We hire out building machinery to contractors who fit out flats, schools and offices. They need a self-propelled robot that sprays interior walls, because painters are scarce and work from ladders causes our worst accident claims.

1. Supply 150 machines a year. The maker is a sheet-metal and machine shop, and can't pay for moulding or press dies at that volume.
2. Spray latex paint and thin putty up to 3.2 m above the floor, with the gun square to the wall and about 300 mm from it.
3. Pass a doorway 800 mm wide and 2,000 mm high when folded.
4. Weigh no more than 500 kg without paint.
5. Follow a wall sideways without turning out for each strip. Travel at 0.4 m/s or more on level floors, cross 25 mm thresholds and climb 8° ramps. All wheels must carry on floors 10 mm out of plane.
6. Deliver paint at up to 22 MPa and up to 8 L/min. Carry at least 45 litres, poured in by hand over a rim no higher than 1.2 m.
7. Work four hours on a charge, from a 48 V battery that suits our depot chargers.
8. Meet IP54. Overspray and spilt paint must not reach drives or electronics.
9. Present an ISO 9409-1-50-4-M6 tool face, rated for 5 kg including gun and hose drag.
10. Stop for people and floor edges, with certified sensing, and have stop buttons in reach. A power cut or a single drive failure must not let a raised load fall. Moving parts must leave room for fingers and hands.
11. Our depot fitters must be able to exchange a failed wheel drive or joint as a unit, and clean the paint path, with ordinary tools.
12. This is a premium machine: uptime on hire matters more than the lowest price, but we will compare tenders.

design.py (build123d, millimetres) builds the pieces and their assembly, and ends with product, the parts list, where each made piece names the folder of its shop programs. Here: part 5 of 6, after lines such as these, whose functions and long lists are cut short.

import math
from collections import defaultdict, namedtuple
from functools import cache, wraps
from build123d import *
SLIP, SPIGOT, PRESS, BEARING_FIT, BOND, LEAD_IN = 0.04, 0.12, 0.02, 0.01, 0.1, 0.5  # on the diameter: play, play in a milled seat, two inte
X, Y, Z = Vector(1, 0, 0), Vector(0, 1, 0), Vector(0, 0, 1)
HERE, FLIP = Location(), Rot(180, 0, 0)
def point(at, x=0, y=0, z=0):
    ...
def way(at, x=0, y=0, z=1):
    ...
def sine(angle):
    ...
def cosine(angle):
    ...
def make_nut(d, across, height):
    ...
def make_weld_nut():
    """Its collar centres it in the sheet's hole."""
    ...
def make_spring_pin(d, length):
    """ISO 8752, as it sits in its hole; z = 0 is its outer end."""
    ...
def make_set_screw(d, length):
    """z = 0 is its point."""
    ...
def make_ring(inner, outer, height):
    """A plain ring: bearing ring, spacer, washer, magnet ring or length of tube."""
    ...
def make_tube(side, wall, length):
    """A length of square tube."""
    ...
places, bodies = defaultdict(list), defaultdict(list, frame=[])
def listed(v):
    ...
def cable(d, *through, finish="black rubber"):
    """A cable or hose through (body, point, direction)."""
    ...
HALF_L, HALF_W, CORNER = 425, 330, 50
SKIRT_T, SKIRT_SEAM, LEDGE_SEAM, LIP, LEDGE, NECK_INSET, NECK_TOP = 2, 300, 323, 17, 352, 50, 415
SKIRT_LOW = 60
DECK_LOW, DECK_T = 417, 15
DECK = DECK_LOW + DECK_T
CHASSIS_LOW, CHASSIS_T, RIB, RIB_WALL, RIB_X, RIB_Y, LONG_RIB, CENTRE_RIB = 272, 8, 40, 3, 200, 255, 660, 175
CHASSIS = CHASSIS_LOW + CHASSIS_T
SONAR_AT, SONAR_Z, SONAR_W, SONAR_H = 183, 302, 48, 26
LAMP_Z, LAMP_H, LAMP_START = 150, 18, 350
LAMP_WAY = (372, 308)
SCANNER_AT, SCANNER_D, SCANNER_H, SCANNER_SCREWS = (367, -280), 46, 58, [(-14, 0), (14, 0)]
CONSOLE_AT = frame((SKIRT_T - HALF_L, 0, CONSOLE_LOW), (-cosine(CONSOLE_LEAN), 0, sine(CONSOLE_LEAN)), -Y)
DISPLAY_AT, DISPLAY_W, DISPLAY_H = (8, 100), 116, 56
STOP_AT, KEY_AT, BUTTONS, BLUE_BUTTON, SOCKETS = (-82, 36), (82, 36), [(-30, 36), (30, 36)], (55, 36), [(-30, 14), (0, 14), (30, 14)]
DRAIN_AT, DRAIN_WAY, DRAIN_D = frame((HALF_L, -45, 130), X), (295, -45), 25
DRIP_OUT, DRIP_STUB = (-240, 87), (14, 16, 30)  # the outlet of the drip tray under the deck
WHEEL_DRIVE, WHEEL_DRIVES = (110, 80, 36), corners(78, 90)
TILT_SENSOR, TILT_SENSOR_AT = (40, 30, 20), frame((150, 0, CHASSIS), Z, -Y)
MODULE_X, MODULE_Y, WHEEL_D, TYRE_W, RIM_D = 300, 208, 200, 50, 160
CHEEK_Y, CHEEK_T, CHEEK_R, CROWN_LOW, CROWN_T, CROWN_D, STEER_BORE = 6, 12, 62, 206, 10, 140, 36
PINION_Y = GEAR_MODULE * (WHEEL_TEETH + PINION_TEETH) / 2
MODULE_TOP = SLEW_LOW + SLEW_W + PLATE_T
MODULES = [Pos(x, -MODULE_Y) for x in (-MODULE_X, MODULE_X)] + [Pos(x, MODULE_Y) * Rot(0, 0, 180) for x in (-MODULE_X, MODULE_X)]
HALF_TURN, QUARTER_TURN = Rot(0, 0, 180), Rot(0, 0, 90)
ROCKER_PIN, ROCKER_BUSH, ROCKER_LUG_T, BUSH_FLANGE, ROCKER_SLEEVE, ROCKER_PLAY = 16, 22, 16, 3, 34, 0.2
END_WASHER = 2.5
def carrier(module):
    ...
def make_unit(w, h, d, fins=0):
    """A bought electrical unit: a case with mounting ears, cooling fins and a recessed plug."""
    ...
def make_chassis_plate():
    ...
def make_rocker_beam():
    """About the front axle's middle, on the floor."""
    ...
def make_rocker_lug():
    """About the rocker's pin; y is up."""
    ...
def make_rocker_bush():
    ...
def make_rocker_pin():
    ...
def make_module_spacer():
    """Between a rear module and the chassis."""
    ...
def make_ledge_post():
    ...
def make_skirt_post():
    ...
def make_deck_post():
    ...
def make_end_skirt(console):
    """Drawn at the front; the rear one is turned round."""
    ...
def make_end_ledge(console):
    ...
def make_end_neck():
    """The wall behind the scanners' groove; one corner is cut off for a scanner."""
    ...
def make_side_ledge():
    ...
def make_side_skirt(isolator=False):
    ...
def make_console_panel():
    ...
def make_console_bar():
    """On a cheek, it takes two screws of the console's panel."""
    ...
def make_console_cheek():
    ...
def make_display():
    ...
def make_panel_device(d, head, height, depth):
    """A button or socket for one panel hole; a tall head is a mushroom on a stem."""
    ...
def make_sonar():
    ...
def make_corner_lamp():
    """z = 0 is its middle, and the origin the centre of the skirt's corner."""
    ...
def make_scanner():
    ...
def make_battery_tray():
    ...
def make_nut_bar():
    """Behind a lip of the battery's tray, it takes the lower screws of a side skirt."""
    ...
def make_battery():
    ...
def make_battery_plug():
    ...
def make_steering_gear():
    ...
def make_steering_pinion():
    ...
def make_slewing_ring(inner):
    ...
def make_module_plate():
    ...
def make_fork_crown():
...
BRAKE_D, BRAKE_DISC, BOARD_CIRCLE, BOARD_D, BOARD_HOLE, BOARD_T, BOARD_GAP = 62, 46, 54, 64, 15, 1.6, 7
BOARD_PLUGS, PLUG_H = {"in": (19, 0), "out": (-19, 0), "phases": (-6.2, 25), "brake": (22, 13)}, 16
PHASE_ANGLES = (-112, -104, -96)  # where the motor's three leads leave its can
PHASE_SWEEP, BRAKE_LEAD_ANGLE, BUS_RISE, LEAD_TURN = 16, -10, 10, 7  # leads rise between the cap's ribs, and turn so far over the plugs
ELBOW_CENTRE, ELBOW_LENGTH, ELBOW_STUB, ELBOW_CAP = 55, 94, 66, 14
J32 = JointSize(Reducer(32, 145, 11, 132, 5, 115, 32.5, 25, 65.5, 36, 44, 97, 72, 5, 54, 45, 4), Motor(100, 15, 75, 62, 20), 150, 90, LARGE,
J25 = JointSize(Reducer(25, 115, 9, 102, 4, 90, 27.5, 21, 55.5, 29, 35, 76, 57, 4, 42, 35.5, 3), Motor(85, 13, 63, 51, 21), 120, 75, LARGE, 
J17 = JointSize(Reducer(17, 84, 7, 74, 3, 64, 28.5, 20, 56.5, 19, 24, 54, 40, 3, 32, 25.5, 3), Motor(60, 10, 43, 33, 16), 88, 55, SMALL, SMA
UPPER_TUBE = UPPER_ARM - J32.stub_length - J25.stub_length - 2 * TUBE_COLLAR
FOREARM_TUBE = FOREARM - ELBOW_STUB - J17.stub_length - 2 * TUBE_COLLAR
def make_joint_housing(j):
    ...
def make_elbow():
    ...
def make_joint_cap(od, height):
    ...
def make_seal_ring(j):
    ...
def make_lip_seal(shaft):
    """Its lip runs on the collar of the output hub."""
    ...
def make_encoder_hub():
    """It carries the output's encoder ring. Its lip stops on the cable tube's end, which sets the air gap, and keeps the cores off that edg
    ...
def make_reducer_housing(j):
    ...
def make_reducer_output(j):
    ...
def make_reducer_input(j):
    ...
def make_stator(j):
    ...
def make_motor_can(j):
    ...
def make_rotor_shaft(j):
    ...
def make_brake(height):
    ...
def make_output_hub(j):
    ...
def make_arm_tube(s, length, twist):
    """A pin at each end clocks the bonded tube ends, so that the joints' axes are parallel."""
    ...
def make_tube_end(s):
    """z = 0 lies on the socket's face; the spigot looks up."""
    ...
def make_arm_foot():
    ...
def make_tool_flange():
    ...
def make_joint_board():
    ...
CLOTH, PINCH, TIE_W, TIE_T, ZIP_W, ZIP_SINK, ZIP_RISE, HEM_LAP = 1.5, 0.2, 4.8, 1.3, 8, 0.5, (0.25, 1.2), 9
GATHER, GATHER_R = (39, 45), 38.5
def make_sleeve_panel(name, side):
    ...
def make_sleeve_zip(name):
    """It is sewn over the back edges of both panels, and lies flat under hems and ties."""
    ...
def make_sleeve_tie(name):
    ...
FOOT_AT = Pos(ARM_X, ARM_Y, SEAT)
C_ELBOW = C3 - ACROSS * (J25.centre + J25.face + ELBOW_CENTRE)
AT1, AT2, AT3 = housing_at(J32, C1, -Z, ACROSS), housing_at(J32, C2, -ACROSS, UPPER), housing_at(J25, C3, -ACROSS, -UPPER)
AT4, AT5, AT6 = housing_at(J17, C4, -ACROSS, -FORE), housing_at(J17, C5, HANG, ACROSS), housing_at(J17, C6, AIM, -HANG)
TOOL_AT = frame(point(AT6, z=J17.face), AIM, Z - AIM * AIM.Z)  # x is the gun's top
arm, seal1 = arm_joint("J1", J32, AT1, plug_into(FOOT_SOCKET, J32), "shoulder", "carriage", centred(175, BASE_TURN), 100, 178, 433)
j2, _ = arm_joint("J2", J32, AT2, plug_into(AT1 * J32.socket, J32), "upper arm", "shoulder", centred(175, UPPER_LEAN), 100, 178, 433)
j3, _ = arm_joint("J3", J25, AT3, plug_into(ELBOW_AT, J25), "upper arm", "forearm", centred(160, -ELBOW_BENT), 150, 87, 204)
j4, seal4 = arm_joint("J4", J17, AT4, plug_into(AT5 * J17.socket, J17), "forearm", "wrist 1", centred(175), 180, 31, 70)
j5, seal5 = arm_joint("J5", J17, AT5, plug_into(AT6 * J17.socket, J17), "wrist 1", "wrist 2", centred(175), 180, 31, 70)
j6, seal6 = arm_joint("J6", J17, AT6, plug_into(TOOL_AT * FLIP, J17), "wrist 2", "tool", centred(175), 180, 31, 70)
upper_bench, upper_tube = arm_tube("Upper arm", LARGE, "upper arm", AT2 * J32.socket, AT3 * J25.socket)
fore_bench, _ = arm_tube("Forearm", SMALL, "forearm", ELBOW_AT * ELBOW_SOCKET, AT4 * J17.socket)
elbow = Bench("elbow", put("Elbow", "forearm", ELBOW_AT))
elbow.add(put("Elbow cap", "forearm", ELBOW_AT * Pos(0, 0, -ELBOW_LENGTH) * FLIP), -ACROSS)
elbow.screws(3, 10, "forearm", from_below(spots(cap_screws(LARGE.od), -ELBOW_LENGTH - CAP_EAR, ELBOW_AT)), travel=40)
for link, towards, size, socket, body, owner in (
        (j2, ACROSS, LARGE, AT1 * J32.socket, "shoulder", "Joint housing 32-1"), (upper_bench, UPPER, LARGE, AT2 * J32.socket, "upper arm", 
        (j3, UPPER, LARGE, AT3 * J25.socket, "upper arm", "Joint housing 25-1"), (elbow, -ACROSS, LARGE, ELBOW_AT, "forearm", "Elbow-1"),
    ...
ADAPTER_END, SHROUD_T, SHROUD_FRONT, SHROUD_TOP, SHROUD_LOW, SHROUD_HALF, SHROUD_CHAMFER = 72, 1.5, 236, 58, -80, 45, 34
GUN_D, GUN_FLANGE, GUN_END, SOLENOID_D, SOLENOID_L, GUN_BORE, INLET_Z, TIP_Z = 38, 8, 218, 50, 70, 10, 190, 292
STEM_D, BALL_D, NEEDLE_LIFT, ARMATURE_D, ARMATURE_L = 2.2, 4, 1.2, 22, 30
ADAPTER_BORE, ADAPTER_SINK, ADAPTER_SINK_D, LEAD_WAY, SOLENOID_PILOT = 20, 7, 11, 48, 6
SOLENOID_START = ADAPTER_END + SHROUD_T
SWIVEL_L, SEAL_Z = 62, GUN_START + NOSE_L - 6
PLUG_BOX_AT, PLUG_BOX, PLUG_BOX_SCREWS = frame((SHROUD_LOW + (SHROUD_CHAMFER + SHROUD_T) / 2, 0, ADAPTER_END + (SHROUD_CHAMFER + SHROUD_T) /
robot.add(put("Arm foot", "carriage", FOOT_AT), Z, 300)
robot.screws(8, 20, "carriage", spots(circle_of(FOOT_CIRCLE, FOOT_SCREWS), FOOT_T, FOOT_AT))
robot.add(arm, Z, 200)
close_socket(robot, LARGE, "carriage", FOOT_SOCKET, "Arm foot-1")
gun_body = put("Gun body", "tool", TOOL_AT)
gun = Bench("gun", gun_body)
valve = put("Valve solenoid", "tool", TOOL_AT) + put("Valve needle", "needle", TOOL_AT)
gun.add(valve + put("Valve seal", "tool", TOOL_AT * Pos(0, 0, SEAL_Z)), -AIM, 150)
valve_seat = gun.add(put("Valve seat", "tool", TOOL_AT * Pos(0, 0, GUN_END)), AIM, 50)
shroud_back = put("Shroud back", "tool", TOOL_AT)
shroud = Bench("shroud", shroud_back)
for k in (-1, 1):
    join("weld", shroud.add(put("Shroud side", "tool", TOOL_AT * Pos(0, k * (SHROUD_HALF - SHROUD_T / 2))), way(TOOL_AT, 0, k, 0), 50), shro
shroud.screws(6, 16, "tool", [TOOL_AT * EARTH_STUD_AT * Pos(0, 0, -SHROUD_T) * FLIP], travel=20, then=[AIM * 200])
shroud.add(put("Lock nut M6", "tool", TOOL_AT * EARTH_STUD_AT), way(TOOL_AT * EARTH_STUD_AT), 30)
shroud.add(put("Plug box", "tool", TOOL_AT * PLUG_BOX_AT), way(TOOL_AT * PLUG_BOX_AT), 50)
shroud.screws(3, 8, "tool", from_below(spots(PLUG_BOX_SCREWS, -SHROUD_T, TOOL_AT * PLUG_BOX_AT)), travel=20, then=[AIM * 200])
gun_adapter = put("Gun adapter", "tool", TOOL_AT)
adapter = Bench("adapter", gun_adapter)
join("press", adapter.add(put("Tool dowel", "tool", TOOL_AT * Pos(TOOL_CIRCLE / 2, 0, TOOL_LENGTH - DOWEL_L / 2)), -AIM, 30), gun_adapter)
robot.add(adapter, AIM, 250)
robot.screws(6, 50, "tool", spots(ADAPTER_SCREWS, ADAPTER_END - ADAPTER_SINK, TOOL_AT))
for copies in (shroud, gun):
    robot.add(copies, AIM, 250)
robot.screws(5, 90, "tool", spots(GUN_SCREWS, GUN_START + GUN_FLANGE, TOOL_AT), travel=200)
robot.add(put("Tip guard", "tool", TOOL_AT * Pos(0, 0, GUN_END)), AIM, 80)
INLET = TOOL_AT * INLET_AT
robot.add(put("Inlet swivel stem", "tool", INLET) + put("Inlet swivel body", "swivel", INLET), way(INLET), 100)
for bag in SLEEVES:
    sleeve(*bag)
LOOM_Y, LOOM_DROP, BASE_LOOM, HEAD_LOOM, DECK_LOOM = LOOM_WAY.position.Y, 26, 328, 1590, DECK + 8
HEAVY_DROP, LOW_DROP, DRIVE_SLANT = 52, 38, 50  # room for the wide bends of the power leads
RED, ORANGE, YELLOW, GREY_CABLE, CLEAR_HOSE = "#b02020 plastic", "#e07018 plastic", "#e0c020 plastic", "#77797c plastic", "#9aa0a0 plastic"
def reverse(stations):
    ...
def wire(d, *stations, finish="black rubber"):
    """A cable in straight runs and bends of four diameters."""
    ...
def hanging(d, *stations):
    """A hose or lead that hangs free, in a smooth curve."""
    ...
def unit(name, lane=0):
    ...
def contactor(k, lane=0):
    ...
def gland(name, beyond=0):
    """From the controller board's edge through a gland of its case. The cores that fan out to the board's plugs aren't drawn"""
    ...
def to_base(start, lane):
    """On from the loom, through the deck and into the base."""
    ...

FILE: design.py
for d, finish, start, end in (
        (12, RED, unit("Main fuse", 8), contactor(0, -7)), (12, RED, contactor(0, 7), contactor(1, -7)), (12, RED, contactor(1, 7), unit("Terminal block", -16)),
        (14, RED, unit("Terminal block", -2), unit("Pump drive", -22)[:2]), (11, RED, unit("Terminal block", 11), unit("Arm control box", -40)), (9, RED, unit("Terminal block", 21), unit("Lift drive", -10)),
        (7, RED, unit("Main fuse"), unit("Converter 24 V", -20)), (7, "black rubber", unit("Terminal block", -23), unit("Converter 24 V", -29)), (6, RED, unit("Converter 24 V", -10), unit("Converter 12 V", -10)),
        (6, GREY_CABLE, unit("Converter 24 V", 10), gland("supply")), (5, GREY_CABLE, unit("Converter 12 V", 10), unit("Navigation computer", 14)), (5, GREY_CABLE, unit("Converter 24 V", 20), unit("Safety relay", 8)),
        (4, YELLOW, unit("Safety relay", 3), contactor(0)), (4, YELLOW, unit("Safety relay", -2), contactor(1)), (4, YELLOW, unit("Safety relay", 5), unit("Precharge unit")),
        (5, RED, contactor(1, -11), unit("Precharge unit", -6)), (5, RED, unit("Precharge unit", 6), contactor(1, 11)),
        (6, YELLOW, unit("Safety relay", 14), unit("Lift drive", -6)), (5, YELLOW, unit("Safety relay", -17), unit("Arm control box", -20)), (4, YELLOW, unit("Safety relay", 17), unit("Pump drive", -9)),
        (6, GREY_CABLE, gland("safety"), unit("Safety relay", -4)), (5, GREY_CABLE, gland("computer"), unit("Navigation computer", -14)), (5, GREY_CABLE, unit("Navigation computer", 8), unit("Arm control box", 20)),
        (5, GREY_CABLE, gland("arm"), unit("Arm control box")), (5, GREY_CABLE, gland("drives"), unit("Lift drive", -3)), (5, GREY_CABLE, unit("Lift drive", 2), unit("Pump drive"))):
    wire(d, *start, *end[::-1], finish=finish)

# Base
BASE_HUB = Vector(-150, 0, BASE_LOOM)  # where the base's loom branches
wire(10, *to_base(gland("base"), 50), BASE_HUB, finish=GREY_CABLE)
wire(5, *to_base(unit("Converter 12 V", 16), 58), BASE_HUB, finish=GREY_CABLE)
wire(5, BASE_HUB, *[point(TILT_SENSOR_AT, 0, y - TILT_SENSOR[1] / 2, TILT_SENSOR[2] / 2) for y in (-30, 4)], finish=GREY_CABLE)  # four cores: 24 V and CAN
for n, (at, centre) in enumerate(zip(MODULES, sorted(WHEEL_DRIVES, key=lambda p: p[::-1])), 1):
    plug = lambda lane, slant=0: [p := Vector(centre[0] + lane, centre[1] + 4 - WHEEL_DRIVE[1] / 2, CHASSIS + WHEEL_DRIVE[2] / 2), p - Y * 30, Vector(p.X + slant, p.Y - 30, BASE_LOOM)]
    outward = math.copysign(DRIVE_SLANT, at.position.X)
    wire(9, *to_base(unit("Terminal block", 30), 12 * n - 40), (-215, -160, BASE_LOOM), *plug(-20, -DRIVE_SLANT)[::-1], finish=RED)
    wire(5, BASE_HUB, *plug(-9)[::-1], finish=GREY_CABLE)
    wire(4, *to_base(unit("Safety relay", -13), 12 + 4 * n), BASE_HUB, *plug(-3)[::-1], finish=YELLOW)
    wire(9, *plug(5, outward), point(at, 0, 8, BASE_LOOM), carrier(at), point(at, 0, 8, MODULE_TOP), f"fork {n}", point(at, 0, 8, CROWN_LOW - 14), point(at, 0, 60, CROWN_LOW - 20), point(at, 0, 60, WHEEL_D / 2 + 42), finish=ORANGE)
    wire(7, *plug(18, outward), point(at, math.copysign(70, at.position.X * at.position.Y), PINION_Y, BASE_LOOM), carrier(at), point(at, math.copysign(30, at.position.X * at.position.Y), PINION_Y, BASE_LOOM), finish=ORANGE)
for turn in (HERE, HALF_TURN):
    high = lambda x, y, z=BASE_LOOM: point(turn, x, y, z)
    for start, side, finish in ((to_base(unit("Navigation computer", -3), 42), -3, GREY_CABLE), (to_base(unit("Safety relay", -15), -36), 3, YELLOW)):
        wire(5, *start, BASE_HUB, high(240, -175), *[high(SCANNER_AT[0], SCANNER_AT[1] + side, z) for z in (BASE_LOOM, LEDGE)], finish=finish)
    for k in (-1, 1):
        wire(4, BASE_HUB, high(240, k * 170), high(HALF_L - 50, k * SONAR_AT, SONAR_Z), high(HALF_L - 18, k * SONAR_AT, SONAR_Z), finish=GREY_CABLE)
        wire(4, BASE_HUB, high(k * 100, -200), high(k * SONAR_AT, 42 - HALF_W, BASE_LOOM - 5), high(k * SONAR_AT, 42 - HALF_W, SONAR_Z), high(k * SONAR_AT, 18 - HALF_W, SONAR_Z), finish=GREY_CABLE)
        wire(3, BASE_HUB, high(240, k * 170), high(LAMP_WAY[0], k * LAMP_WAY[1], BASE_LOOM - 5), high(LAMP_WAY[0], k * LAMP_WAY[1], LAMP_Z + 20), high(LAMP_START + 10, k * (HALF_W - 10), LAMP_Z),
             high(LAMP_START + 10, k * HALF_W, LAMP_Z), finish=GREY_CABLE)
for spot, depth, source in ((DISPLAY_AT, 16, None), *((p, 30, None) for p in BUTTONS + [BLUE_BUTTON]), *((p, 18, None) for p in SOCKETS), (STOP_AT, 42, unit("Safety relay", -7)), (KEY_AT, 42, unit("Converter 24 V")), (KEY_AT, 42, unit("Converter 12 V"))):
    back = point(CONSOLE_AT, *spot, -depth)
    behind = point(CONSOLE_AT, *spot, -depth - 12)
    wire(4, *(to_base(source, 35) if source else [BASE_HUB]), (-250, 20, BASE_LOOM), (-345, 20, BASE_LOOM), (-360, behind.Y, CHASSIS + 25), behind, back, finish=GREY_CABLE)

for side, finish, start in ((-5, RED, unit("Main fuse", 10)), (5, "black rubber", unit("Terminal block", -9))):  # charging, 10 mm2
    x, z, low = CHARGE_AT[0] + side, CHARGE_AT[1], DECK + 42
    wire(8, *start, (side - 25, LOOM_Y, low), (side - 25, 205 - side, low), (x, 205 - side, low), (x, 205 - side, z), (x, HALF_W - 30, z), finish=finish)
ACTUATOR_LEAD = point(VALVE_AT, sum(ACTUATOR) / 2, 0, (FLANGE_T + VALVE_L) / 2 - 35)
wire(4, *to_base(unit("Safety relay"), 64), BASE_HUB, (-110, ACTUATOR_LEAD.Y, BASE_LOOM), (-110, ACTUATOR_LEAD.Y, OUTLET_Z), ACTUATOR_LEAD, finish=GREY_CABLE)
wire(6, (-215, 0, CHASSIS_LOW), (-215, 0, 3))  # the strap that leads static to the floor

# Cabinet
HEAD_HUB, DECK_HUB, LOCKER_HUB = Vector(-200, -130, HEAD_LOOM), Vector(20, LOOM_Y, DECK_LOOM), Vector(185, LOOM_Y, DECK_LOOM)
BEHIND_MAST = -51  # leads pass between the mast and the hopper


def through_partition(y, z):
    return [point(LOOM_WAY, y, z, along) for along in (-50, 57)]


wire(10, *gland("head", 20), (-330, LOOM_Y - 20, HEAD_LOOM), HEAD_HUB, finish=GREY_CABLE)
wire(10, *gland("deck"), (-70, LOOM_Y, 1030), (-70, LOOM_Y, DECK_LOOM), DECK_HUB, finish=GREY_CABLE)
wire(6, *unit("Safety relay", 10), (-80, LOOM_Y - 8, 560), (-80, LOOM_Y - 8, DECK_LOOM), DECK_HUB, finish=YELLOW)  # the floor sensors' outputs
wire(10, DECK_HUB, *through_partition(0, -3.5), LOCKER_HUB, finish=GREY_CABLE)
for at, _ in strip_places():
    wire(4, HEAD_HUB, point(at, z=-60), point(at, z=-SHELL_T - 8), finish=GREY_CABLE)
wire(5, *unit("Navigation computer", -8), (-125, LOOM_Y, HEAD_LOOM), HEAD_HUB, point(RADIO, 6, 0, -50), point(RADIO, 6), finish=GREY_CABLE)
wire(3, HEAD_HUB, point(RADIO, *BEACON_LEAD, -50), point(RADIO, *BEACON_LEAD, BEACON_H - 26))

cable(3, ("frame", point(RADIO, 0, BEACON_L / 2 + 60, 24), Y), ("frame", (-400, 115, ROOF + 20), -X), ("frame", (-HALF_L - 5, 122, ROOF), -Z), ("frame", (-HALF_L - 3, 140, ROOF - 28), Y - Z * 2), finish=ORANGE)  # the wire aerial
wire(4, HEAD_HUB, (*SENSOR_PLUG_AT, HEAD_LOW + 60), (*SENSOR_PLUG_AT, HEAD_LOW + 10), finish=GREY_CABLE)
cable(5, ("frame", point(Pos(*SENSOR_PLUG_AT), SENSOR_PLUG_L, 0, HEAD_LOW - 29), X), ("frame", point(HOPPER, 0, 12, HEAD_LOW - 20), -Y))
for x, z in FANS:
    wire(4, HEAD_HUB, (-120, 230, HEAD_LOOM), (x, 260, HEAD_LOOM), (x, 260, z + 20), (x, HALF_W - SHELL_T - FAN_T + 2, z + 20), finish=GREY_CABLE)
wire(5, *unit("Safety relay", -10), (-380, LOOM_Y, 700), (-380, LOOM_Y, HEAD_LOOM), (-120, 220, HEAD_LOOM - 30), (FAR_STOP[0], 230, HEAD_LOOM - 30), (FAR_STOP[0], 230, FAR_STOP[1]), (FAR_STOP[0], HALF_W - 42, FAR_STOP[1]), finish=GREY_CABLE)
for stations in (  # the cabinet's stop buttons in series: rear, near, far and front
        (point(NEAR_STOP, -6, 0, -42), (-206, -190, 1500), (-366, -190, 1500), (-366, -190, 1350), point(REAR_STOP, z=-42)),
        (point(NEAR_STOP, 6, 0, -42), (-194, -200, 1500), (-60, 215, 1520), (74, 220, 1520), (74, 220, FAR_STOP[1]), (74, HALF_W - 42, FAR_STOP[1])),
        ((86, HALF_W - 42, FAR_STOP[1]), (86, 230, FAR_STOP[1]), (86, 230, 1080), point(FRONT_STOP, z=-42))):
    wire(4, *stations, finish=GREY_CABLE)
REAR_RUN, FRONT_RUN = [(-70, -290), (-350, -290), (-392, -260)], [(188, -170), (300, -170), (300, -60), (408, -60)]
for at, (hub, via) in zip(FLOOR_SENSORS, ((LOCKER_HUB, [(138, -265), (138, -312)]), (DECK_HUB, [(BEHIND_MAST, -170), (BEHIND_MAST, 190), (130, 312)]), (DECK_HUB, REAR_RUN + [(-392, -125)]),
                                          (DECK_HUB, REAR_RUN + [(-392, -90), (-404, 0)]), (LOCKER_HUB, FRONT_RUN), (LOCKER_HUB, FRONT_RUN))):
    wire(3, hub, *[(*p, DECK_LOOM) for p in via], point(at, z=DECK_LOOM), point(at, z=DECK_LOW), finish=GREY_CABLE)
for z in LIMIT_ZS:
    wire(3, DECK_HUB, (BEHIND_MAST, -170, DECK_LOOM + 4), (BEHIND_MAST, 175, DECK_LOOM + 4), point(limit_at(z), -62, 0, 35) if z < HOPPER_LEDGE else point(limit_at(z), -45, 0, 35), point(limit_at(z), -40, 0, 5), point(limit_at(z), -16, 0, 5), finish=GREY_CABLE)
for port, height in (("transducer", 70), ("prime", 75)):
    wire(4, LOCKER_HUB, (215, -275, DECK + 30), point(PORT[port], 0, -35, height + 25), point(PORT[port], 0, 0, height + 20), point(PORT[port], z=height), finish=GREY_CABLE)
PUMP_CONTROL = DOORS["Lower"].at * Pos(*PORT_AT)
wire(4, LOCKER_HUB, (182, -285, DECK + 40), (182, -290, DECK + 130), "lower door", point(PUMP_CONTROL, -40, 40, -34), point(PUMP_CONTROL, 0, 0, -34), point(PUMP_CONTROL, z=-14), finish=GREY_CABLE)
wire(11, *unit("Lift drive", 10), (-32, LOOM_Y, 850), (-32, SERVO_AT[1], 850), (*SERVO_AT, 800), (*SERVO_AT, DRIVE_PLATE + 182), finish=ORANGE)
wire(16, *unit("Pump drive", 20)[:2], point(PUMP_WAY, z=-90), point(PUMP_WAY, z=60), point(PUMP, 95, LOOM_Y - PUMP_AT[1], PUMP_MOTOR_Z), point(PUMP, 95, -310, PUMP_MOTOR_Z), finish=ORANGE)
for source, side, finish in ((unit("Lift drive", 12), 0, GREY_CABLE), (unit("Safety relay", 16), 6, YELLOW)):  # the screw's encoder, and its brake's coil
    wire(5, *source, (-42 + side, LOOM_Y, 880), (-42 + side, -40, 880), (-25 + side, -62, 1100), (-25 + side, -62, THREAD_TOP - 20), (MAST_X, -72, THREAD_TOP + 30 - side), (MAST_X, -SCREW_BRAKE_D / 2, THREAD_TOP + 30 - side), finish=finish)
wire(3, *unit("Safety relay", 11), *through_partition(6, 3), (195, -215, 700), (*EDGE_LEAD, 880), (*EDGE_LEAD, WELL_FLOOR), finish=YELLOW)
wire(7, point(FIXED_END, 0, CHAIN_LANES[1]), point(FIXED_END, 0, CHAIN_LANES[1], -50), point(GUIDE_DRAIN, z=35), point(GUIDE_DRAIN, z=-8), finish=CLEAR_HOSE)


def through_chain(lane):
    """Through a grommet into the cable chain's fixed end, over the bow, out of the moving end and up into the arm's bracket."""
    y = CHAIN_Y + lane
    bow = [(CHAIN_X + CHAIN_R * cosine(a) / cosine(15), y, CHAIN_Z + CHAIN_R * sine(a) / cosine(15)) for a in range(165, 0, -30)]
    under = point(MOVING_END, 0, lane, lane / 2 - 44)
    return [(-52, LOOM_Y, 1180), (-52, y, CHAIN_LOW - 60), point(FIXED_END, 0, lane, -60), point(FIXED_END, 0, lane, CHAIN_END_H), "chain bow", *bow,
            "carriage", point(MOVING_END, 0, lane), under, under + Y * 110, under + Vector(30, 110, 70)]


def board_plug(j, at, name, rise, lane=0):
    """Down into a plug of a joint's board."""
    x, y = BOARD_PLUGS[name]
    return [point(at, x, lane - y, j.board - BOARD_T - PLUG_H - z) for z in (rise, 0)]


def lead_in_joint(j, at, body, d, lane):
    """From a joint's socket past its motor to the plug on its board."""
    return [body, point(at, j.stub_length - j.stub.depth, lane, -j.centre), point(at, j.motor.od / 2 + 3 + d, lane, j.can_end - 1), point(at, min(BOARD_D / 2 + d, j.lead_way), lane, j.brake_end + 3),
            point(at, j.lead_way, lane, j.board - BOARD_T - PLUG_H - j.bus_rise), *board_plug(j, at, "in", j.bus_rise, lane)]


def lead_in_shaft(j, at, body, output_body, lane):
    """From the other plug of a joint's board through its hollow shaft, where the loose cores take up the joint's twist."""
    return [body, *board_plug(j, at, "out", j.bus_rise, lane)[::-1], point(at, 0, lane, j.board - BOARD_T - PLUG_H - j.bus_rise), point(at, 0, lane, j.board), output_body, point(at, 0, lane)]


# From the arm's foot on, the bus is three loose cores: plus, minus and the CAN pair
BUS_CORE, WRIST_CORE = 2.8, 1.8
ARM_JOINTS = [(J32, AT1, "shoulder", "carriage"), (J32, AT2, "upper arm", "shoulder"), (J25, AT3, "upper arm", "forearm"), (J17, AT4, "forearm", "wrist 1"), (J17, AT5, "wrist 1", "wrist 2"), (J17, AT6, "wrist 2", "tool")]
wire(8, *unit("Arm control box", 40), *through_chain(CHAIN_LANES[0]), point(FOOT_AT, z=-70), point(FOOT_AT), finish=ORANGE)
for lane, finish in ((-3, RED), (0, GREY_CABLE), (3, "black rubber")):
    shafts = [lead_in_shaft(*joint, lane) for joint in ARM_JOINTS]
    sockets = [lead_in_joint(j, at, body, WRIST_CORE if j is J17 else BUS_CORE, lane) for j, at, body, _ in ARM_JOINTS]
    wire(BUS_CORE, "carriage", point(FOOT_AT), *reverse(shafts[0]), finish=finish)
    wire(BUS_CORE, *reverse(sockets[0]), *reverse(shafts[1]), finish=finish)
    wire(BUS_CORE, *reverse(sockets[1]), *sockets[2], finish=finish)
    wire(WRIST_CORE, *shafts[2], C_ELBOW, *sockets[3], finish=finish)
    wire(WRIST_CORE, *shafts[3], *sockets[4], finish=finish)
    wire(WRIST_CORE, *shafts[4], *sockets[5], finish=finish)
for j, at, body, _ in ARM_JOINTS:
    past = lambda angle, *zs: [point(at * Rot(0, 0, angle), j.lead_way, 0, z) for z in (*zs, j.board - BOARD_T - PLUG_H - LEAD_TURN)]
    for k, angle in enumerate(PHASE_ANGLES, -1):
        can = [point(at * Rot(0, 0, angle), j.motor.od / 2 + r, 0, z) for r, z in ((-7, j.stack_end - 4.5), (-7, j.floor + 3.5), (4.5, j.floor + 3.5), (4.5, j.can_end))]
        wire(1.5 if j is J17 else 2.2, body, *can, *past(angle + PHASE_SWEEP, j.brake_end), *board_plug(j, at * Pos(3.5 * k, 0), "phases", LEAD_TURN), finish=RED)
    wire(2, body, point(at * Rot(0, 0, BRAKE_LEAD_ANGLE), BRAKE_D / 2, 0, j.brake_end + 4), *past(BRAKE_LEAD_ANGLE, j.brake_end + 2), *board_plug(j, at, "brake", LEAD_TURN), finish=GREY_CABLE)

# Paint: hopper > shut-off valve > pump > manifold with its valves > filter > union in the well > eye on the arm's bracket > gun.
# The lowest point drains to a coupling in the front skirt, and the drip tray to the floor.
cable(DRAIN_D, *[("frame", p, v) for p, v in ((point(DRAIN_GROMMET, z=-36), -Y), (point(DRAIN_GROMMET, z=10), -Y), ((218, -10, DRAIN_TAIL[1]), (9, -4, 0)), ((*DRAIN_WAY, CHASSIS), -Z),
                                              ((*DRAIN_WAY, DRAIN_AT.position.Z + 90), -Z), (point(DRAIN_AT, z=-40), X))], finish=CLEAR_HOSE)
wire(DRIP_STUB[1] + 4, (*DRIP_OUT, DRIP_LOW - 5), (*DRIP_OUT, SKIRT_LOW), finish=CLEAR_HOSE)
wire(HOSE_D, point(PUMP, *PUMP_OUTLET), point(PORT["inlet"], z=PUMP_OUTLET[2] - MANIFOLD_S), point(PORT["inlet"], z=NIPPLE_H))
for (port, radius, x), hole in zip((("prime", 14, 275), ("relief", 11, 292)), RETURNS):
    rise = point(HOPPER * hole, z=80)
    wire(12, point(PORT[port], 0, radius, 30), point(PORT[port], 0, 45, 30), (x, -125, DECK + 70), (x, rise.Y, DECK + 70), (rise.X, rise.Y, DECK + 70), rise, point(HOPPER * hole, z=STUB_OUT))
hanging(HOSE_D, point(PORT["filter"], z=FILTER_H), point(PORT["filter"], z=FILTER_H + 40), (376, -268, 790), (376, -288, 875), (375, -262, 939), point(BULKHEAD_AT, z=-28), point(BULKHEAD_AT, z=-22))
# The hose's bends have a radius of about 80, as a 3/8 inch airless hose allows. It is 3.4 m long: the raised lift takes 1.2 m up to the eye, and the stretched arm 2.1 m beyond it.
COIL_X, COIL_ENDS, COIL_R, COIL_PITCH = 304, (-15, 70), 92, 21  # two turns lie in the well


def coil(d, radius):
    ends = [(a, COIL_ENDS[1]) for a in range(0, 181, 45)] + [(a, COIL_ENDS[0]) for a in range(180, 361, 45)]
    return [(COIL_X + radius * cosine(a), y + radius * sine(a), WELL_FLOOR + d / 2 + 1 + COIL_PITCH * k / len(ends)) for k, (a, y) in enumerate(ends[-1:] + ends + ends[:-2])]


LOOP = [(385, -116, 997), (445, -122, 1030), (472, -135, 1100), "carriage", (477, -175, 1162), (475, -240, 1216), (461, -266, 1298), (440, -218, 1374)]
BELLY = [(450, -70, 1335), (573, -3, 1261), (752, 70, 1212), (900, 85, 1213), (975, 25, 1280), (975, -93, 1379), "swivel", (962, -197, 1478), (952, -285, 1560)]
EYE = [point(HOSE_EYE_AT, 0, y, EYE_RISE) for y in (EYE_PAD / 2, -EYE_PAD / 2)]
hanging(HOSE_D, point(BULKHEAD_AT, z=22), point(BULKHEAD_AT, z=40), *coil(HOSE_D, COIL_R), *LOOP, *EYE, *BELLY, point(INLET, z=SWIVEL_L + 10), point(INLET, z=SWIVEL_L))
wire(3, "carriage", point(HOSE_EYE_AT, 0, 0, EYE_RISE + EYE_BORE / 2 + EYE_WIRE), Vector(BELLY[1]) + Z * HOSE_D / 2)  # a cord from the eye carries the hose in a running loop


def beside(stations, shift):
    return [s if isinstance(s, str) else Vector(s) + shift for s in stations]


BOX = TOOL_AT * PLUG_BOX_AT * Pos(0, 0, PLUG_BOX[2] / 2)
# The gun's two leads lie in the well with the hose, and are tied along its last metre
LEAD_RISE = [(385, -92, 1000), (438, -100, 1080), "carriage", (443, -110, 1164), (499, -70, 1206), (593, 0, 1238)]
wire(6, *gland("gun"), (-45, LOOM_Y - 12, 1180), (-45, LOOM_Y - 12, LOOM_WAY.position.Z + 5), *through_partition(0, 5), (230, -270, 640), (320, -292, 740), (320, -292, 880), point(GUN_LEAD_WAY, z=-60), point(GUN_LEAD_WAY, z=10))
hanging(6, point(GUN_LEAD_WAY, z=10), point(GUN_LEAD_WAY, z=25), (340, -95, WELL_FLOOR + 6), *coil(6, COIL_R - 21), *beside(LEAD_RISE, Y * 8), *beside(BELLY[2:4], Vector(0, 12, -6)), *beside(BELLY[4:6], Vector(12, -10, -32)), *beside(BELLY[6:-1], X * 12), (912, -292, 1600),
        "tool", point(BOX, PLUG_BOX[0] / 2 + 20), point(BOX, PLUG_BOX[0] / 2))
wire(4, "tool", point(BOX, -PLUG_BOX[0] / 2), point(TOOL_AT, -50, 0, LEAD_WAY), point(TOOL_AT, z=LEAD_WAY), point(TOOL_AT, z=SOLENOID_START - SOLENOID_PILOT))
# The earth lead has a spare turn near the gun; a capped plug hangs there
wire(8, point(MANIFOLD, MANIFOLD_L - 30, MANIFOLD_S / 2, 25), point(MANIFOLD, MANIFOLD_L - 30, 50, 25), (342, -200, 600), (342, -290, 740), (342, -290, 880), point(EARTH_WAY, z=-60), point(EARTH_WAY, z=10))
hanging(8, point(EARTH_WAY, z=10), point(EARTH_WAY, z=25), (358, -95, WELL_FLOOR + 7), *coil(8, COIL_R - 13), *LEAD_RISE, *beside(BELLY[2:6], Z * -13),
        "swivel", (995, -150, 1456), (1041, -160, 1469), (1073, -165, 1434), (1043, -160, 1403), (995, -158, 1420), *beside(BELLY[7:], Y * 14),
        "tool", point(TOOL_AT, SHROUD_LOW, -SHROUD_HALF - 8, INLET_Z - 30), point(TOOL_AT, SHROUD_TOP - 20, -SHROUD_HALF - 14, ADAPTER_END + 20), point(TOOL_AT, SHROUD_TOP + 7, -SHROUD_HALF - 4, ADAPTER_END + 14), point(TOOL_AT, SHROUD_TOP + 10, -33, ADAPTER_END + 14))
for end in ((428, -150, 1502), (418, -156, 1486)):  # the ends of the cord in the sleeve's hem
    hanging(4, "shoulder", (385, -136, 1480), (402, -147, 1482), end)
for z in GATHER:  # two turns of cord gather the sleeve's end round the tool flange
    cable(2.5, *[("wrist 2", point(AT6 * Rot(0, 0, a), GATHER_R + CLOTH + 1, 0, z), way(AT6 * Rot(0, 0, a), 0, 1, 0)) for a in range(0, 361, 45)], finish="#c8c4b8 fabric")
hanging(14, "swivel", (985, -130, 1417), (1046, -150, 1411), (1087, -165, 1368))

# ================================================================ at work
STEERING = [f"steering {n}" for n in range(1, len(MODULES) + 1)]
USE = {
    "bends": bends,
    "slings": [[*bellows, "stage", "frame"]],
    "tools": [{"on": "Tip guard-1", "at": listed(point(TOOL_AT, z=TIP_Z)), "payload_kg": 2}],  # hose drag; with the gun unit's 3 kg it is the arm's rated 5
    "rolls": {"along": [1, 0, 0], "wheels": [[f"wheel {n}", f"Tyre-{n}"] for n in range(1, len(MODULES) + 1)]},
    "show": [
        {"move": {"roll": 300}, "seconds": 1},
        {"move": {**dict.fromkeys(STEERING, 90), "lift": -120, "J2": 12, "J3": -10, "J4": -10}, "seconds": 1},
        {"move": {"gun valve": NEEDLE_LIFT, "pump": PUMP_STROKE / 2}, "seconds": 0.2},
        {"move": {"lift": STAGE_UP, "J2": 18, "J3": 45, "J4": -27, "pump": -PUMP_STROKE / 2}, "seconds": 1.8},
        {"move": {"J1": 45, "J5": 45, "pump": PUMP_STROKE / 2}, "seconds": 0.9},
        {"move": {"lift": -120, "J2": 12, "J3": -10, "J4": -10, "pump": -PUMP_STROKE / 2}, "seconds": 1.8},
        {"move": {**dict.fromkeys(STEERING, 0), "gun valve": 0, "pump": 0, "lift": 0, "J1": 0, "J2": 0, "J3": 0, "J4": 0, "J5": 0, "J6": 90}, "seconds": 1.2}],
    "carries": [{"on": ["Hopper cone-1"], "newtons": 800}],  # 50 litres of putty
    "spec": {"grams": 500000, "volts": 48, "ip": 54, "run_hours": 4, "mates": [["Tool flange-1", "PCD 50"]], "loads": [{"in": copy, "bar": 220} for copy in ("Manifold-1", "Gun body-1")],
             "flows": [{"of": "water", "bar": 220, "in": listed(point(INLET, z=SWIVEL_L - 2)), "out": listed(point(TOOL_AT, z=TIP_Z - 25)), "open": {"gun valve": NEEDLE_LIFT}, "shut": {"gun valve": 0}, "bore": 1}]},
}


# ================================================================ materials and finishes
ALU, CAST_ALU, STEEL, SHEET_STEEL, C45 = "aluminium 6061-T6", "aluminium A356", "mild steel S235", "steel DC01", "steel C45"
STAINLESS, CHROME_STEEL, NYLON = "stainless steel 304", "alloy steel 42CrMo4", "PA12"
TEAL, GREY, BLACK, CLOTH_GREY, AMBER = "#0f6670 paint", "#66666a paint", "#222426 paint", "#5c5a5c fabric", "#ffc010 plastic"


def made(name, material, finish, **words):
    return {"folder": name.lower().replace(" ", "_"), "material": material, "finish": finish, **words}


def bought(name, material, finish, grams, **words):
    return {"bought": name, "material": material, "finish": finish, "grams": grams, **words}


def threads(shape):
    """The tapped holes of a bought unit."""
    return [{"male": False, "d": b.thread[0], "pitch": b.thread[1], "from": listed(b.at), "to": listed(Vector(b.at) + Vector(b.along) * b.thread[2])} for b in shape.bores if b.thread]


def stud(d, pitch, start, end):
    return [{"male": True, "d": d, "pitch": pitch, "from": [0, 0, start], "to": [0, 0, end]}]


def sleeve_thread(d, pitch, start, end):
    return [{**stud(d, pitch, start, end)[0], "male": False}]

if __name__ == "__main__":
    assembly = Compound(children=[
        *[at * make_joint_housing(J32) for at in places["Joint housing 32"]],  # Joint housing 32
        *[at * make_reducer_housing(J32) for at in places["Reducer 32 housing"]],  # Reducer 32 housing
        *[at * make_reducer_output(J32) for at in places["Reducer 32 output"]],  # Reducer 32 output
        *[at * make_reducer_input(J32) for at in places["Reducer 32 input"]],  # Reducer 32 input
        *[at * make_stator(J32) for at in places["Stator 32"]],  # Stator 32
        *[at * make_ring(J32.motor.bore, J32.motor.gap - 1.2, J32.motor.stack + 2) for at in places["Rotor 32"]],  # Rotor 32
        *[at * make_motor_can(J32) for at in places["Motor can 32"]],  # Motor can 32
        *[at * make_rotor_shaft(J32) for at in places["Rotor shaft 32"]],  # Rotor shaft 32
        *[at * make_output_hub(J32) for at in places["Output hub 32"]],  # Output hub 32
        *[at * make_ring(LINER_BORE, LINER, J32.liner) for at in places["Cable tube 32"]],  # Cable tube 32
        *[at * make_seal_ring(J32) for at in places["Seal ring 32"]],  # Seal ring 32
        *[at * make_joint_cap(J32.od, J32.cap) for at in places["Joint cap 32"]],  # Joint cap 32
        *[at * make_joint_housing(J25) for at in places["Joint housing 25"]],  # Joint housing 25
        *[at * make_reducer_housing(J25) for at in places["Reducer 25 housing"]],  # Reducer 25 housing
        *[at * make_reducer_output(J25) for at in places["Reducer 25 output"]],  # Reducer 25 output
        *[at * make_reducer_input(J25) for at in places["Reducer 25 input"]],  # Reducer 25 input
        *[at * make_stator(J25) for at in places["Stator 25"]],  # Stator 25
        *[at * make_ring(J25.motor.bore, J25.motor.gap - 1.2, J25.motor.stack + 2) for at in places["Rotor 25"]],  # Rotor 25
        *[at * make_motor_can(J25) for at in places["Motor can 25"]],  # Motor can 25
        *[at * make_rotor_shaft(J25) for at in places["Rotor shaft 25"]],  # Rotor shaft 25
        *[at * make_output_hub(J25) for at in places["Output hub 25"]],  # Output hub 25
        *[at * make_ring(LINER_BORE, LINER, J25.liner) for at in places["Cable tube 25"]],  # Cable tube 25
        *[at * make_seal_ring(J25) for at in places["Seal ring 25"]],  # Seal ring 25
        *[at * make_joint_cap(J25.od, J25.cap) for at in places["Joint cap 25"]],  # Joint cap 25
        *[at * make_joint_housing(J17) for at in places["Joint housing 17"]],  # Joint housing 17
        *[at * make_reducer_housing(J17) for at in places["Reducer 17 housing"]],  # Reducer 17 housing
        *[at * make_reducer_output(J17) for at in places["Reducer 17 output"]],  # Reducer 17 output
        *[at * make_reducer_input(J17) for at in places["Reducer 17 input"]],  # Reducer 17 input
        *[at * make_stator(J17) for at in places["Stator 17"]],  # Stator 17
        *[at * make_ring(J17.motor.bore, J17.motor.gap - 1.2, J17.motor.stack + 2) for at in places["Rotor 17"]],  # Rotor 17
        *[at * make_motor_can(J17) for at in places["Motor can 17"]],  # Motor can 17
        *[at * make_rotor_shaft(J17) for at in places["Rotor shaft 17"]],  # Rotor shaft 17
        *[at * make_output_hub(J17) for at in places["Output hub 17"]],  # Output hub 17
        *[at * make_ring(LINER_BORE, LINER, J17.liner) for at in places["Cable tube 17"]],  # Cable tube 17
        *[at * make_seal_ring(J17) for at in places["Seal ring 17"]],  # Seal ring 17
        *[at * make_joint_cap(J17.od, J17.cap) for at in places["Joint cap 17"]],  # Joint cap 17
        *[at * make_brake(J32.brake) for at in places["Arm brake"]],  # Arm brake
        *[at * make_ring(TAIL + BEARING_FIT - PRESS, BRAKE_DISC, J32.brake / 2 - 0.5) for at in places["Arm brake disc"]],  # Arm brake disc
        *[at * make_brake(J17.brake) for at in places["Wrist brake"]],  # Wrist brake
        *[at * make_ring(TAIL + BEARING_FIT - PRESS, BRAKE_DISC, J17.brake / 2 - 0.5) for at in places["Wrist brake disc"]],  # Wrist brake disc
        *[at * make_ring(TAIL, TAIL + 3, TAIL_BEARING_W) for at in places["Tail bearing inner ring"]],  # Tail bearing inner ring
        *[at * make_ring(TAIL + 3.1, TAIL_BEARING, TAIL_BEARING_W) for at in places["Tail bearing outer ring"]],  # Tail bearing outer ring
        *[at * make_ring(LINER + SLIP, LINER + 3, GUIDE_BEARING_W) for at in places["Guide bearing inner ring"]],  # Guide bearing inner ring
        *[at * make_ring(LINER + 3.1, GUIDE_BEARING, GUIDE_BEARING_W) for at in places["Guide bearing outer ring"]],  # Guide bearing outer ring
        *[at * make_ring(TAIL + BOND, ENCODER_D, ENCODER_T) for at in places["Motor encoder ring"]],  # Motor encoder ring
        *[at * make_ring(TAIL + BOND, ENCODER_D, ENCODER_T) for at in places["Output encoder ring"]],  # Output encoder ring
        *[at * make_encoder_hub() for at in places["Encoder hub"]],  # Encoder hub
        *[at * make_set_screw(3, 4) for at in places["Set screw M3x4"]],  # Set screw M3x4
        *[at * make_ring(3.2, 6, BOARD_GAP) for at in places["Board spacer"]],  # Board spacer
        *[at * make_joint_board() for at in places["Joint board"]],  # Joint board
        *[at * make_lip_seal(LARGE.od) for at in places["Lip seal 108"]],  # Lip seal 108
        *[at * make_lip_seal(SMALL.od) for at in places["Lip seal 74"]],  # Lip seal 74
        *[at * make_elbow() for at in places["Elbow"]],  # Elbow
        *[at * make_joint_cap(LARGE.od, ELBOW_CAP) for at in places["Elbow cap"]],  # Elbow cap
        *[at * make_arm_foot() for at in places["Arm foot"]],  # Arm foot
        *[at * make_tool_flange() for at in places["Tool flange"]],  # Tool flange
        *[at * make_spring_pin(6, 12) for at in places["Spring pin 6x12"]],  # Spring pin 6x12
        *[at * make_spring_pin(5, 12) for at in places["Spring pin 5x12"]],  # Spring pin 5x12
        *[at * make_spring_pin(5, 6) for at in places["Spring pin 5x6"]],  # Spring pin 5x6
        *[at * make_arm_tube(LARGE, UPPER_TUBE, 0) for at in places["Upper arm tube"]],  # Upper arm tube
        *[at * make_tube_end(LARGE) for at in places["Upper arm tube end"]],  # Upper arm tube end
        *[at * make_arm_tube(SMALL, FOREARM_TUBE, 180) for at in places["Forearm tube"]],  # Forearm tube
        *[at * make_tube_end(SMALL) for at in places["Forearm tube end"]],  # Forearm tube end
        *[at * make_sleeve_tie("Base") for at in places["Base sleeve tie"]],  # Base sleeve tie
        *[at * make_sleeve_panel("Base", 1) for at in places["Base sleeve left"]],  # Base sleeve left
        *[at * make_sleeve_panel("Base", -1) for at in places["Base sleeve right"]],  # Base sleeve right
        *[at * make_sleeve_zip("Base") for at in places["Base sleeve zip"]],  # Base sleeve zip
        *[at * make_sleeve_tie("Upper arm") for at in places["Upper arm sleeve tie"]],  # Upper arm sleeve tie
        *[at * make_sleeve_panel("Upper arm", 1) for at in places["Upper arm sleeve left"]],  # Upper arm sleeve left
        *[at * make_sleeve_panel("Upper arm", -1) for at in places["Upper arm sleeve right"]],  # Upper arm sleeve right
        *[at * make_sleeve_zip("Upper arm") for at in places["Upper arm sleeve zip"]],  # Upper arm sleeve zip
        *[at * make_sleeve_panel("Forearm", 1) for at in places["Forearm sleeve left"]],  # Forearm sleeve left
        *[at * make_sleeve_panel("Forearm", -1) for at in places["Forearm sleeve right"]],  # Forearm sleeve right
        *[at * make_sleeve_zip("Forearm") for at in places["Forearm sleeve zip"]],  # Forearm sleeve zip
        *[at * make_sleeve_tie("Wrist") for at in places["Wrist sleeve tie"]],  # Wrist sleeve tie
        *[at * make_sleeve_panel("Wrist", 1) for at in places["Wrist sleeve left"]],  # Wrist sleeve left
        *[at * make_sleeve_panel("Wrist", -1) for at in places["Wrist sleeve right"]],  # Wrist sleeve right
        *[at * make_sleeve_zip("Wrist") for at in places["Wrist sleeve zip"]],  # Wrist sleeve zip
        *[at * make_sleeve_tie("Hand") for at in places["Hand sleeve tie"]],  # Hand sleeve tie
        *[at * make_sleeve_panel("Hand", 1) for at in places["Hand sleeve left"]],  # Hand sleeve left
        *[at * make_sleeve_panel("Hand", -1) for at in places["Hand sleeve right"]],  # Hand sleeve right
        *[at * make_sleeve_zip("Hand") for at in places["Hand sleeve zip"]],  # Hand sleeve zip
        *[at * make_chassis_plate() for at in places["Chassis plate"]],  # Chassis plate
        *[at * make_tube(RIB, RIB_WALL, LONG_RIB) for at in places["Long rib"]],  # Long rib
        *[at * make_tube(RIB, RIB_WALL, 2 * RIB_Y - RIB) for at in places["Cross rib"]],  # Cross rib
        *[at * make_tube(RIB, RIB_WALL, CENTRE_RIB) for at in places["Centre rib"]],  # Centre rib
        *[at * make_rocker_lug() for at in places["Rocker lug"]],  # Rocker lug
        *[at * make_rocker_bush() for at in places["Rocker bush"]],  # Rocker bush
        *[at * make_rocker_pin() for at in places["Rocker pin"]],  # Rocker pin
        *[at * make_ring(ROCKER_PIN + 0.2, ROCKER_BUSH, ROCKER_SLEEVE) for at in places["Rocker sleeve"]],  # Rocker sleeve
        *[at * make_rocker_beam() for at in places["Rocker beam"]],  # Rocker beam
        *[at * make_ring(6.4, 25, END_WASHER) for at in places["Rocker washer"]],  # Rocker washer
        *[at * make_module_spacer() for at in places["Module spacer"]],  # Module spacer
        *[at * make_ledge_post() for at in places["Ledge post"]],  # Ledge post
        *[at * make_skirt_post() for at in places["Skirt post"]],  # Skirt post
        *[at * make_deck_post() for at in places["Deck post"]],  # Deck post
        *[at * make_end_skirt(False) for at in places["Front skirt"]],  # Front skirt
        *[at * make_end_ledge(False) for at in places["Front ledge"]],  # Front ledge
        *[at * make_end_skirt(True) for at in places["Rear skirt"]],  # Rear skirt
        *[at * make_end_ledge(True) for at in places["Rear ledge"]],  # Rear ledge
        *[at * make_end_neck() for at in places["End neck"]],  # End neck
        *[at * make_side_ledge() for at in places["Side ledge"]],  # Side ledge
        *[at * make_side_skirt() for at in places["Side skirt"]],  # Side skirt
        *[at * make_side_skirt(True) for at in places["Isolator skirt"]],  # Isolator skirt
        *[at * make_console_panel() for at in places["Console panel"]],  # Console panel
        *[at * make_console_cheek() for at in places["Console cheek"]],  # Console cheek
        *[at * make_console_bar() for at in places["Console bar"]],  # Console bar
        *[at * make_display() for at in places["Display"]],  # Display

        *[at * make_panel_device(22, 30, 24, 42) for at in places["Stop button"]],  # Stop button
        *[at * make_panel_device(22, 30, 20, 42) for at in places["Main switch"]],  # Main switch
        *[at * make_panel_device(16, 19, 4, 30) for at in places["Green button"]],  # Green button
        *[at * make_panel_device(16, 19, 4, 30) for at in places["Blue button"]],  # Blue button
        *[at * make_panel_device(12, 15, 5, 18) for at in places["Service socket"]],  # Service socket
        *[at * make_panel_device(22, 29, 8, 30) for at in places["Charging socket"]],  # Charging socket
        *[at * make_panel_device(32, 40, 6, 40) for at in places["Drain coupling"]],  # Drain coupling
        *[at * make_nut(12, 16, 3) for at in places["Panel nut M12"]],  # Panel nut M12
        *[at * make_nut(16, 20, 3) for at in places["Panel nut M16"]],  # Panel nut M16
        *[at * make_nut(22, 26, 3) for at in places["Panel nut M22"]],  # Panel nut M22
        *[at * make_nut(32, 38, 4) for at in places["Panel nut M32"]],  # Panel nut M32
        *[at * make_sonar() for at in places["Ultrasonic sensor"]],  # Ultrasonic sensor
        *[at * make_corner_lamp() for at in places["Corner lamp"]],  # Corner lamp
        *[at * make_scanner() for at in places["Laser scanner"]],  # Laser scanner
        *[at * make_battery_tray() for at in places["Battery tray"]],  # Battery tray
        *[at * make_nut_bar() for at in places["Nut bar"]],  # Nut bar
        *[at * make_weld_nut() for at in places["Weld nut"]],  # Weld nut
        *[at * make_battery() for at in places["Battery"]],  # Battery
        *[at * make_battery_plug() for at in places["Battery plug"]],  # Battery plug
        *[at * make_unit(*WHEEL_DRIVE, 10) for at in places["Wheel drive"]],  # Wheel drive
        *[at * make_unit(*TILT_SENSOR) for at in places["Tilt sensor"]],  # Tilt sensor
        *[at * make_module_plate() for at in places["Module plate"]],  # Module plate
        *[at * make_fork_crown() for at in places["Fork crown"]],  # Fork crown
        *[at * make_fork_cheek() for at in places["Fork cheek"]],  # Fork cheek
        *[at * make_steering_gear() for at in places["Steering gear"]],  # Steering gear
        *[at * make_steering_pinion() for at in places["Steering pinion"]],  # Steering pinion
        *[at * make_ring(5.3, 20, 2) for at in places["Pinion washer"]],  # Pinion washer
        *[at * make_slewing_ring(False) for at in places["Slewing bearing outer ring"]],  # Slewing bearing outer ring
        *[at * make_slewing_ring(True) for at in places["Slewing bearing inner ring"]],  # Slewing bearing inner ring
        *[at * make_travel_motor() for at in places["Travel motor"]],  # Travel motor
        *[at * make_travel_output() for at in places["Travel motor output"]],  # Travel motor output
        *[at * make_wheel_hub() for at in places["Wheel hub"]],  # Wheel hub
        *[at * make_tyre() for at in places["Tyre"]],  # Tyre
        *[at * make_steering_motor() for at in places["Steering motor"]],  # Steering motor
        *[at * make_steering_shaft() for at in places["Steering motor shaft"]],  # Steering motor shaft
        *[at * make_rail() for at in places["Rail"]],  # Rail
        *[at * make_rail_block() for at in places["Rail block"]],  # Rail block
        *[at * make_buffer() for at in places["Rail buffer"]],  # Rail buffer
        *[at * make_mast_foot() for at in places["Mast foot"]],  # Mast foot
        *[at * make_mast_post(-1) for at in places["Near mast post"]],  # Near mast post
        *[at * make_mast_post(1) for at in places["Far mast post"]],  # Far mast post
        *[at * make_post_cap() for at in places["Post cap"]],  # Post cap
        *[at * make_drive_plate() for at in places["Drive plate"]],  # Drive plate
        *[at * make_mast_head() for at in places["Mast head"]],  # Mast head
        *[at * make_head_cover() for at in places["Head cover"]],  # Head cover
        *[at * make_ball_screw() for at in places["Ball screw"]],  # Ball screw
        *[at * make_ball_nut() for at in places["Ball nut"]],  # Ball nut
        *[at * make_safety_nut() for at in places["Safety nut"]],  # Safety nut
        *[at * make_screw_support() for at in places["Screw support"]],  # Screw support
        *[at * make_ring(20, 30, SUPPORT_SLEEVE) for at in places["Screw support sleeve"]],  # Screw support sleeve
        *[at * make_ring(20, 32, SUPPORT_NUT - 1) for at in places["Screw lock nut"]],  # Screw lock nut
        *[at * make_support_spacer() for at in places["Support spacer"]],  # Support spacer
        *[at * make_jack_lug() for at in places["Jack lug"]],  # Jack lug
        *[at * make_screw_brake() for at in places["Screw brake"]],  # Screw brake
        *[at * make_screw_brake_hub() for at in places["Screw brake hub"]],  # Screw brake hub
        *[at * make_ring(20, 27, 12) for at in places["Top bearing inner ring"]],  # Top bearing inner ring
        *[at * make_ring(27.1, 42, 12) for at in places["Top bearing outer ring"]],  # Top bearing outer ring
        *[at * make_lift_motor() for at in places["Lift motor"]],  # Lift motor
        *[at * make_lift_motor_shaft() for at in places["Lift motor shaft"]],  # Lift motor shaft
        *[at * make_pulley("Screw") for at in places["Screw pulley"]],  # Screw pulley
        *[at * make_pulley("Motor") for at in places["Motor pulley"]],  # Motor pulley
        *[at * make_ring(6.4, 25, END_WASHER) for at in places["Pulley washer"]],  # Pulley washer
        *[at * make_ring(6.4, 18, WIDE_WASHER) for at in places["Wide washer"]],  # Wide washer
        *[at * make_nut(6, 10, 7) for at in places["Lock nut M6"]],  # Lock nut M6
        *[at * make_belt() for at in places["Lift belt"]],  # Lift belt
        *[at * make_nut_block() for at in places["Nut block"]],  # Nut block
        *[at * make_stage_plate() for at in places["Stage plate"]],  # Stage plate
        *[at * make_bellows() for at in places["Stage bellows"]],  # Stage bellows
        *[at * make_sheave_axle() for at in places["Sheave axle"]],  # Sheave axle
        *[at * make_sheave() for at in places["Sheave"]],  # Sheave
        *[at * make_ring(AXLE_D + SLIP, 30, 2 * SHEAVE_HALF + 1) for at in places["Sheave sleeve"]],  # Sheave sleeve
        *[at * make_chain_anchor() for at in places["Chain anchor"]],  # Chain anchor
        *[at * make_limit_switch() for at in places["Limit switch"]],  # Limit switch
        *[at * make_carriage_plate() for at in places["Carriage plate"]],  # Carriage plate
        *[at * make_anchor_block() for at in places["Anchor block"]],  # Anchor block
        *[at * make_bracket_side() for at in places["Bracket side"]],  # Bracket side
        *[at * make_bracket_front() for at in places["Bracket front"]],  # Bracket front
        *[at * make_hose_eye() for at in places["Hose eye"]],  # Hose eye
        *[at * make_grommet(12, 6.5, SHELL_T) for at in places["Lead grommet"]],  # Lead grommet
        *[at * make_grommet(12, 7, FRONT_T) for at in places["Tube grommet"]],  # Tube grommet
        *[at * make_grommet(12, 8.5, FRONT_T) for at in places["Bus grommet"]],  # Bus grommet
        *[at * make_arm_seat() for at in places["Arm seat"]],  # Arm seat
        *[at * make_chain_guide() for at in places["Chain guide"]],  # Chain guide
        *[at * make_guide_floor() for at in places["Guide floor"]],  # Guide floor
        *[at * make_chain_holder() for at in places["Chain holder"]],  # Chain holder
        *[at * make_cable_chain() for at in places["Cable chain"]],  # Cable chain
        *[at * make_chain_end() for at in places["Chain fixed end"]],  # Chain fixed end
        *[at * make_chain_end() for at in places["Chain moving end"]],  # Chain moving end
        *[at * make_deck() for at in places["Deck"]],  # Deck
        *[at * make_cable_kerb() for at in places["Cable kerb"]],  # Cable kerb
        *[at * make_eye_bolt() for at in places["Eye bolt"]],  # Eye bolt
        *[at * make_floor_sensor() for at in places["Floor sensor"]],  # Floor sensor
        *[at * make_tower_shell() for at in places["Tower shell"]],  # Tower shell
        *[at * make_roof() for at in places["Roof"]],  # Roof
        *[at * make_recess_wall() for at in places["Recess wall"]],  # Recess wall
        *[at * make_recess_plate(False) for at in places["Hopper ledge"]],  # Hopper ledge
        *[at * make_recess_plate(True) for at in places["Head floor"]],  # Head floor
        *[at * make_tube(UPRIGHT, UPRIGHT_WALL, UPRIGHT_TOP - DECK) for at in places["Upright"]],  # Upright
        *[at * make_cabinet_lug() for at in places["Cabinet lug"]],  # Cabinet lug
        *[at * make_locker_shell() for at in places["Locker shell"]],  # Locker shell
        *[at * make_locker_top(True) for at in places["Near locker top"]],  # Near locker top
        *[at * make_locker_top(False) for at in places["Far locker top"]],  # Far locker top
        *[at * make_well() for at in places["Well"]],  # Well
        *[at * make_well_side() for at in places["Well side"]],  # Well side
        *[at * make_hood_wall() for at in places["Hood wall"]],  # Hood wall
        *[at * make_hood_floor() for at in places["Hood floor"]],  # Hood floor
        *[at * make_hood_gasket() for at in places["Hood gasket"]],  # Hood gasket
        *[at * make_slot_cheek() for at in places["Slot cheek"]],  # Slot cheek

        *[at * make_chain_cheek() for at in places["Chain cheek"]],  # Chain cheek
        *[at * make_lift_pit() for at in places["Lift pit"]],  # Lift pit
        *[at * make_pit_floor() for at in places["Pit floor"]],  # Pit floor
        *[at * make_pit_sill() for at in places["Pit sill"]],  # Pit sill
        *[at * make_partition() for at in places["Partition"]],  # Partition
        *[at * make_grommet(PARTITION_HOLE, 18, SHELL_T) for at in places["Partition grommet"]],  # Partition grommet
        *[at * make_brush_seal() for at in places["Brush seal"]],  # Brush seal
        *[at * make_stage_wiper() for at in places["Stage wiper"]],  # Stage wiper
        *[at * make_seam_seal(LOCKER_TOP - SHELL_T - DECK) for at in places["Shell seam seal"]],  # Shell seam seal
        *[at * make_seam_seal(LOCKER_TOP - SHELL_T - WELL_FLOOR) for at in places["Well seam seal"]],  # Well seam seal
        *[at * make_safety_edge() for at in places["Safety edge"]],  # Safety edge
        *[at * make_bulkhead_union() for at in places["Bulkhead union"]],  # Bulkhead union
        *[at * make_grommet(12, 8.5, SHELL_T) for at in places["Earth grommet"]],  # Earth grommet
        *[at * make_blanking_plug() for at in places["Blanking plug"]],  # Blanking plug
        *[at * make_ring(*HOPPER_SEAL) for at in places["Hopper seal"]],  # Hopper seal
        *[at * make_door("Main") for at in places["Main door"]],  # Main door
        *[at * make_door_frame("Main") for at in places["Main door frame"]],  # Main door frame
        *[at * make_door_gasket("Main") for at in places["Main door gasket"]],  # Main door gasket
        *[at * make_door("Upper") for at in places["Upper door"]],  # Upper door
        *[at * make_door_frame("Upper") for at in places["Upper door frame"]],  # Upper door frame
        *[at * make_door_gasket("Upper") for at in places["Upper door gasket"]],  # Upper door gasket
        *[at * make_door("Lower") for at in places["Lower door"]],  # Lower door
        *[at * make_door_frame("Lower") for at in places["Lower door frame"]],  # Lower door frame
        *[at * make_door_gasket("Lower") for at in places["Lower door gasket"]],  # Lower door gasket
        *[at * make_door("Rear") for at in places["Rear door"]],  # Rear door
        *[at * make_door_frame("Rear") for at in places["Rear door frame"]],  # Rear door frame
        *[at * make_door_gasket("Rear") for at in places["Rear door gasket"]],  # Rear door gasket
        *[at * make_pivot_bush() for at in places["Pivot bush"]],  # Pivot bush
        *[at * make_ring(4, STANDOFF_D, STANDOFF_H) for at in places["Weld standoff"]],  # Weld standoff
        *[at * make_pivot_pin() for at in places["Pivot pin"]],  # Pivot pin
        *[at * make_latch() for at in places["Latch"]],  # Latch
        *[at * make_latch_spindle() for at in places["Latch spindle"]],  # Latch spindle
        *[at * make_latch_cam() for at in places["Latch cam"]],  # Latch cam
        *[at * make_pump_control() for at in places["Pump control"]],  # Pump control
        *[at * make_light_strip(SIDE_STRIP[1]) for at in places["Side light"]],  # Side light
        *[at * make_light_strip(REAR_STRIP[1]) for at in places["Rear light"]],  # Rear light
        *[at * make_fan() for at in places["Fan"]],  # Fan
        *[at * make_radio() for at in places["Radio"]],  # Radio
        *[at * make_beacon() for at in places["Beacon"]],  # Beacon
        *[at * make_level_sensor() for at in places["Level sensor"]],  # Level sensor
        *[at * make_sensor_plug() for at in places["Sensor plug"]],  # Sensor plug
        *[at * make_hopper_shell() for at in places["Hopper shell"]],  # Hopper shell
        *[at * make_hopper_foot() for at in places["Hopper foot"]],  # Hopper foot
        *[at * make_spinning("cone") for at in places["Hopper cone"]],  # Hopper cone
        *[at * make_spinning("lid") for at in places["Hopper lid"]],  # Hopper lid
        *[at * make_hopper_outlet() for at in places["Hopper outlet"]],  # Hopper outlet
        *[at * make_outlet_flange() for at in places["Outlet flange"]],  # Outlet flange
        *[at * make_shutoff_valve() for at in places["Shut-off valve"]],  # Shut-off valve
        *[at * make_ring(OUTLET_D - 0.4, SUCTION_OD, SUCTION_HOSE) for at in places["Suction hose"]],  # Suction hose
        *[at * make_suction_clip() for at in places["Suction clip"]],  # Suction clip
        *[at * make_inlet_elbow() for at in places["Inlet elbow"]],  # Inlet elbow
        *[at * make_drip_tray() for at in places["Drip tray"]],  # Drip tray
        *[at * make_drip_tray_end() for at in places["Drip tray end"]],  # Drip tray end
        *[at * make_ring(*DRIP_STUB) for at in places["Drip stub"]],  # Drip stub
        *[at * make_grommet(DRAIN_D + 7, DRAIN_D, SHELL_T) for at in places["Drain grommet"]],  # Drain grommet
        *[at * make_valve_pad() for at in places["Valve pad"]],  # Valve pad
        *[at * make_ring(STUB_D - 2 * STUB_WALL, STUB_D, STUB_IN + STUB_OUT) for at in places["Return stub"]],  # Return stub
        *[at * make_strainer() for at in places["Strainer"]],  # Strainer
        *[at * make_strainer_handle() for at in places["Strainer handle"]],  # Strainer handle
        *[at * make_pump() for at in places["Pump"]],  # Pump
        *[at * make_pump_rod() for at in places["Pump rod"]],  # Pump rod
        *[at * make_pump_mount() for at in places["Pump mount"]],  # Pump mount
        *[at * make_manifold() for at in places["Manifold"]],  # Manifold
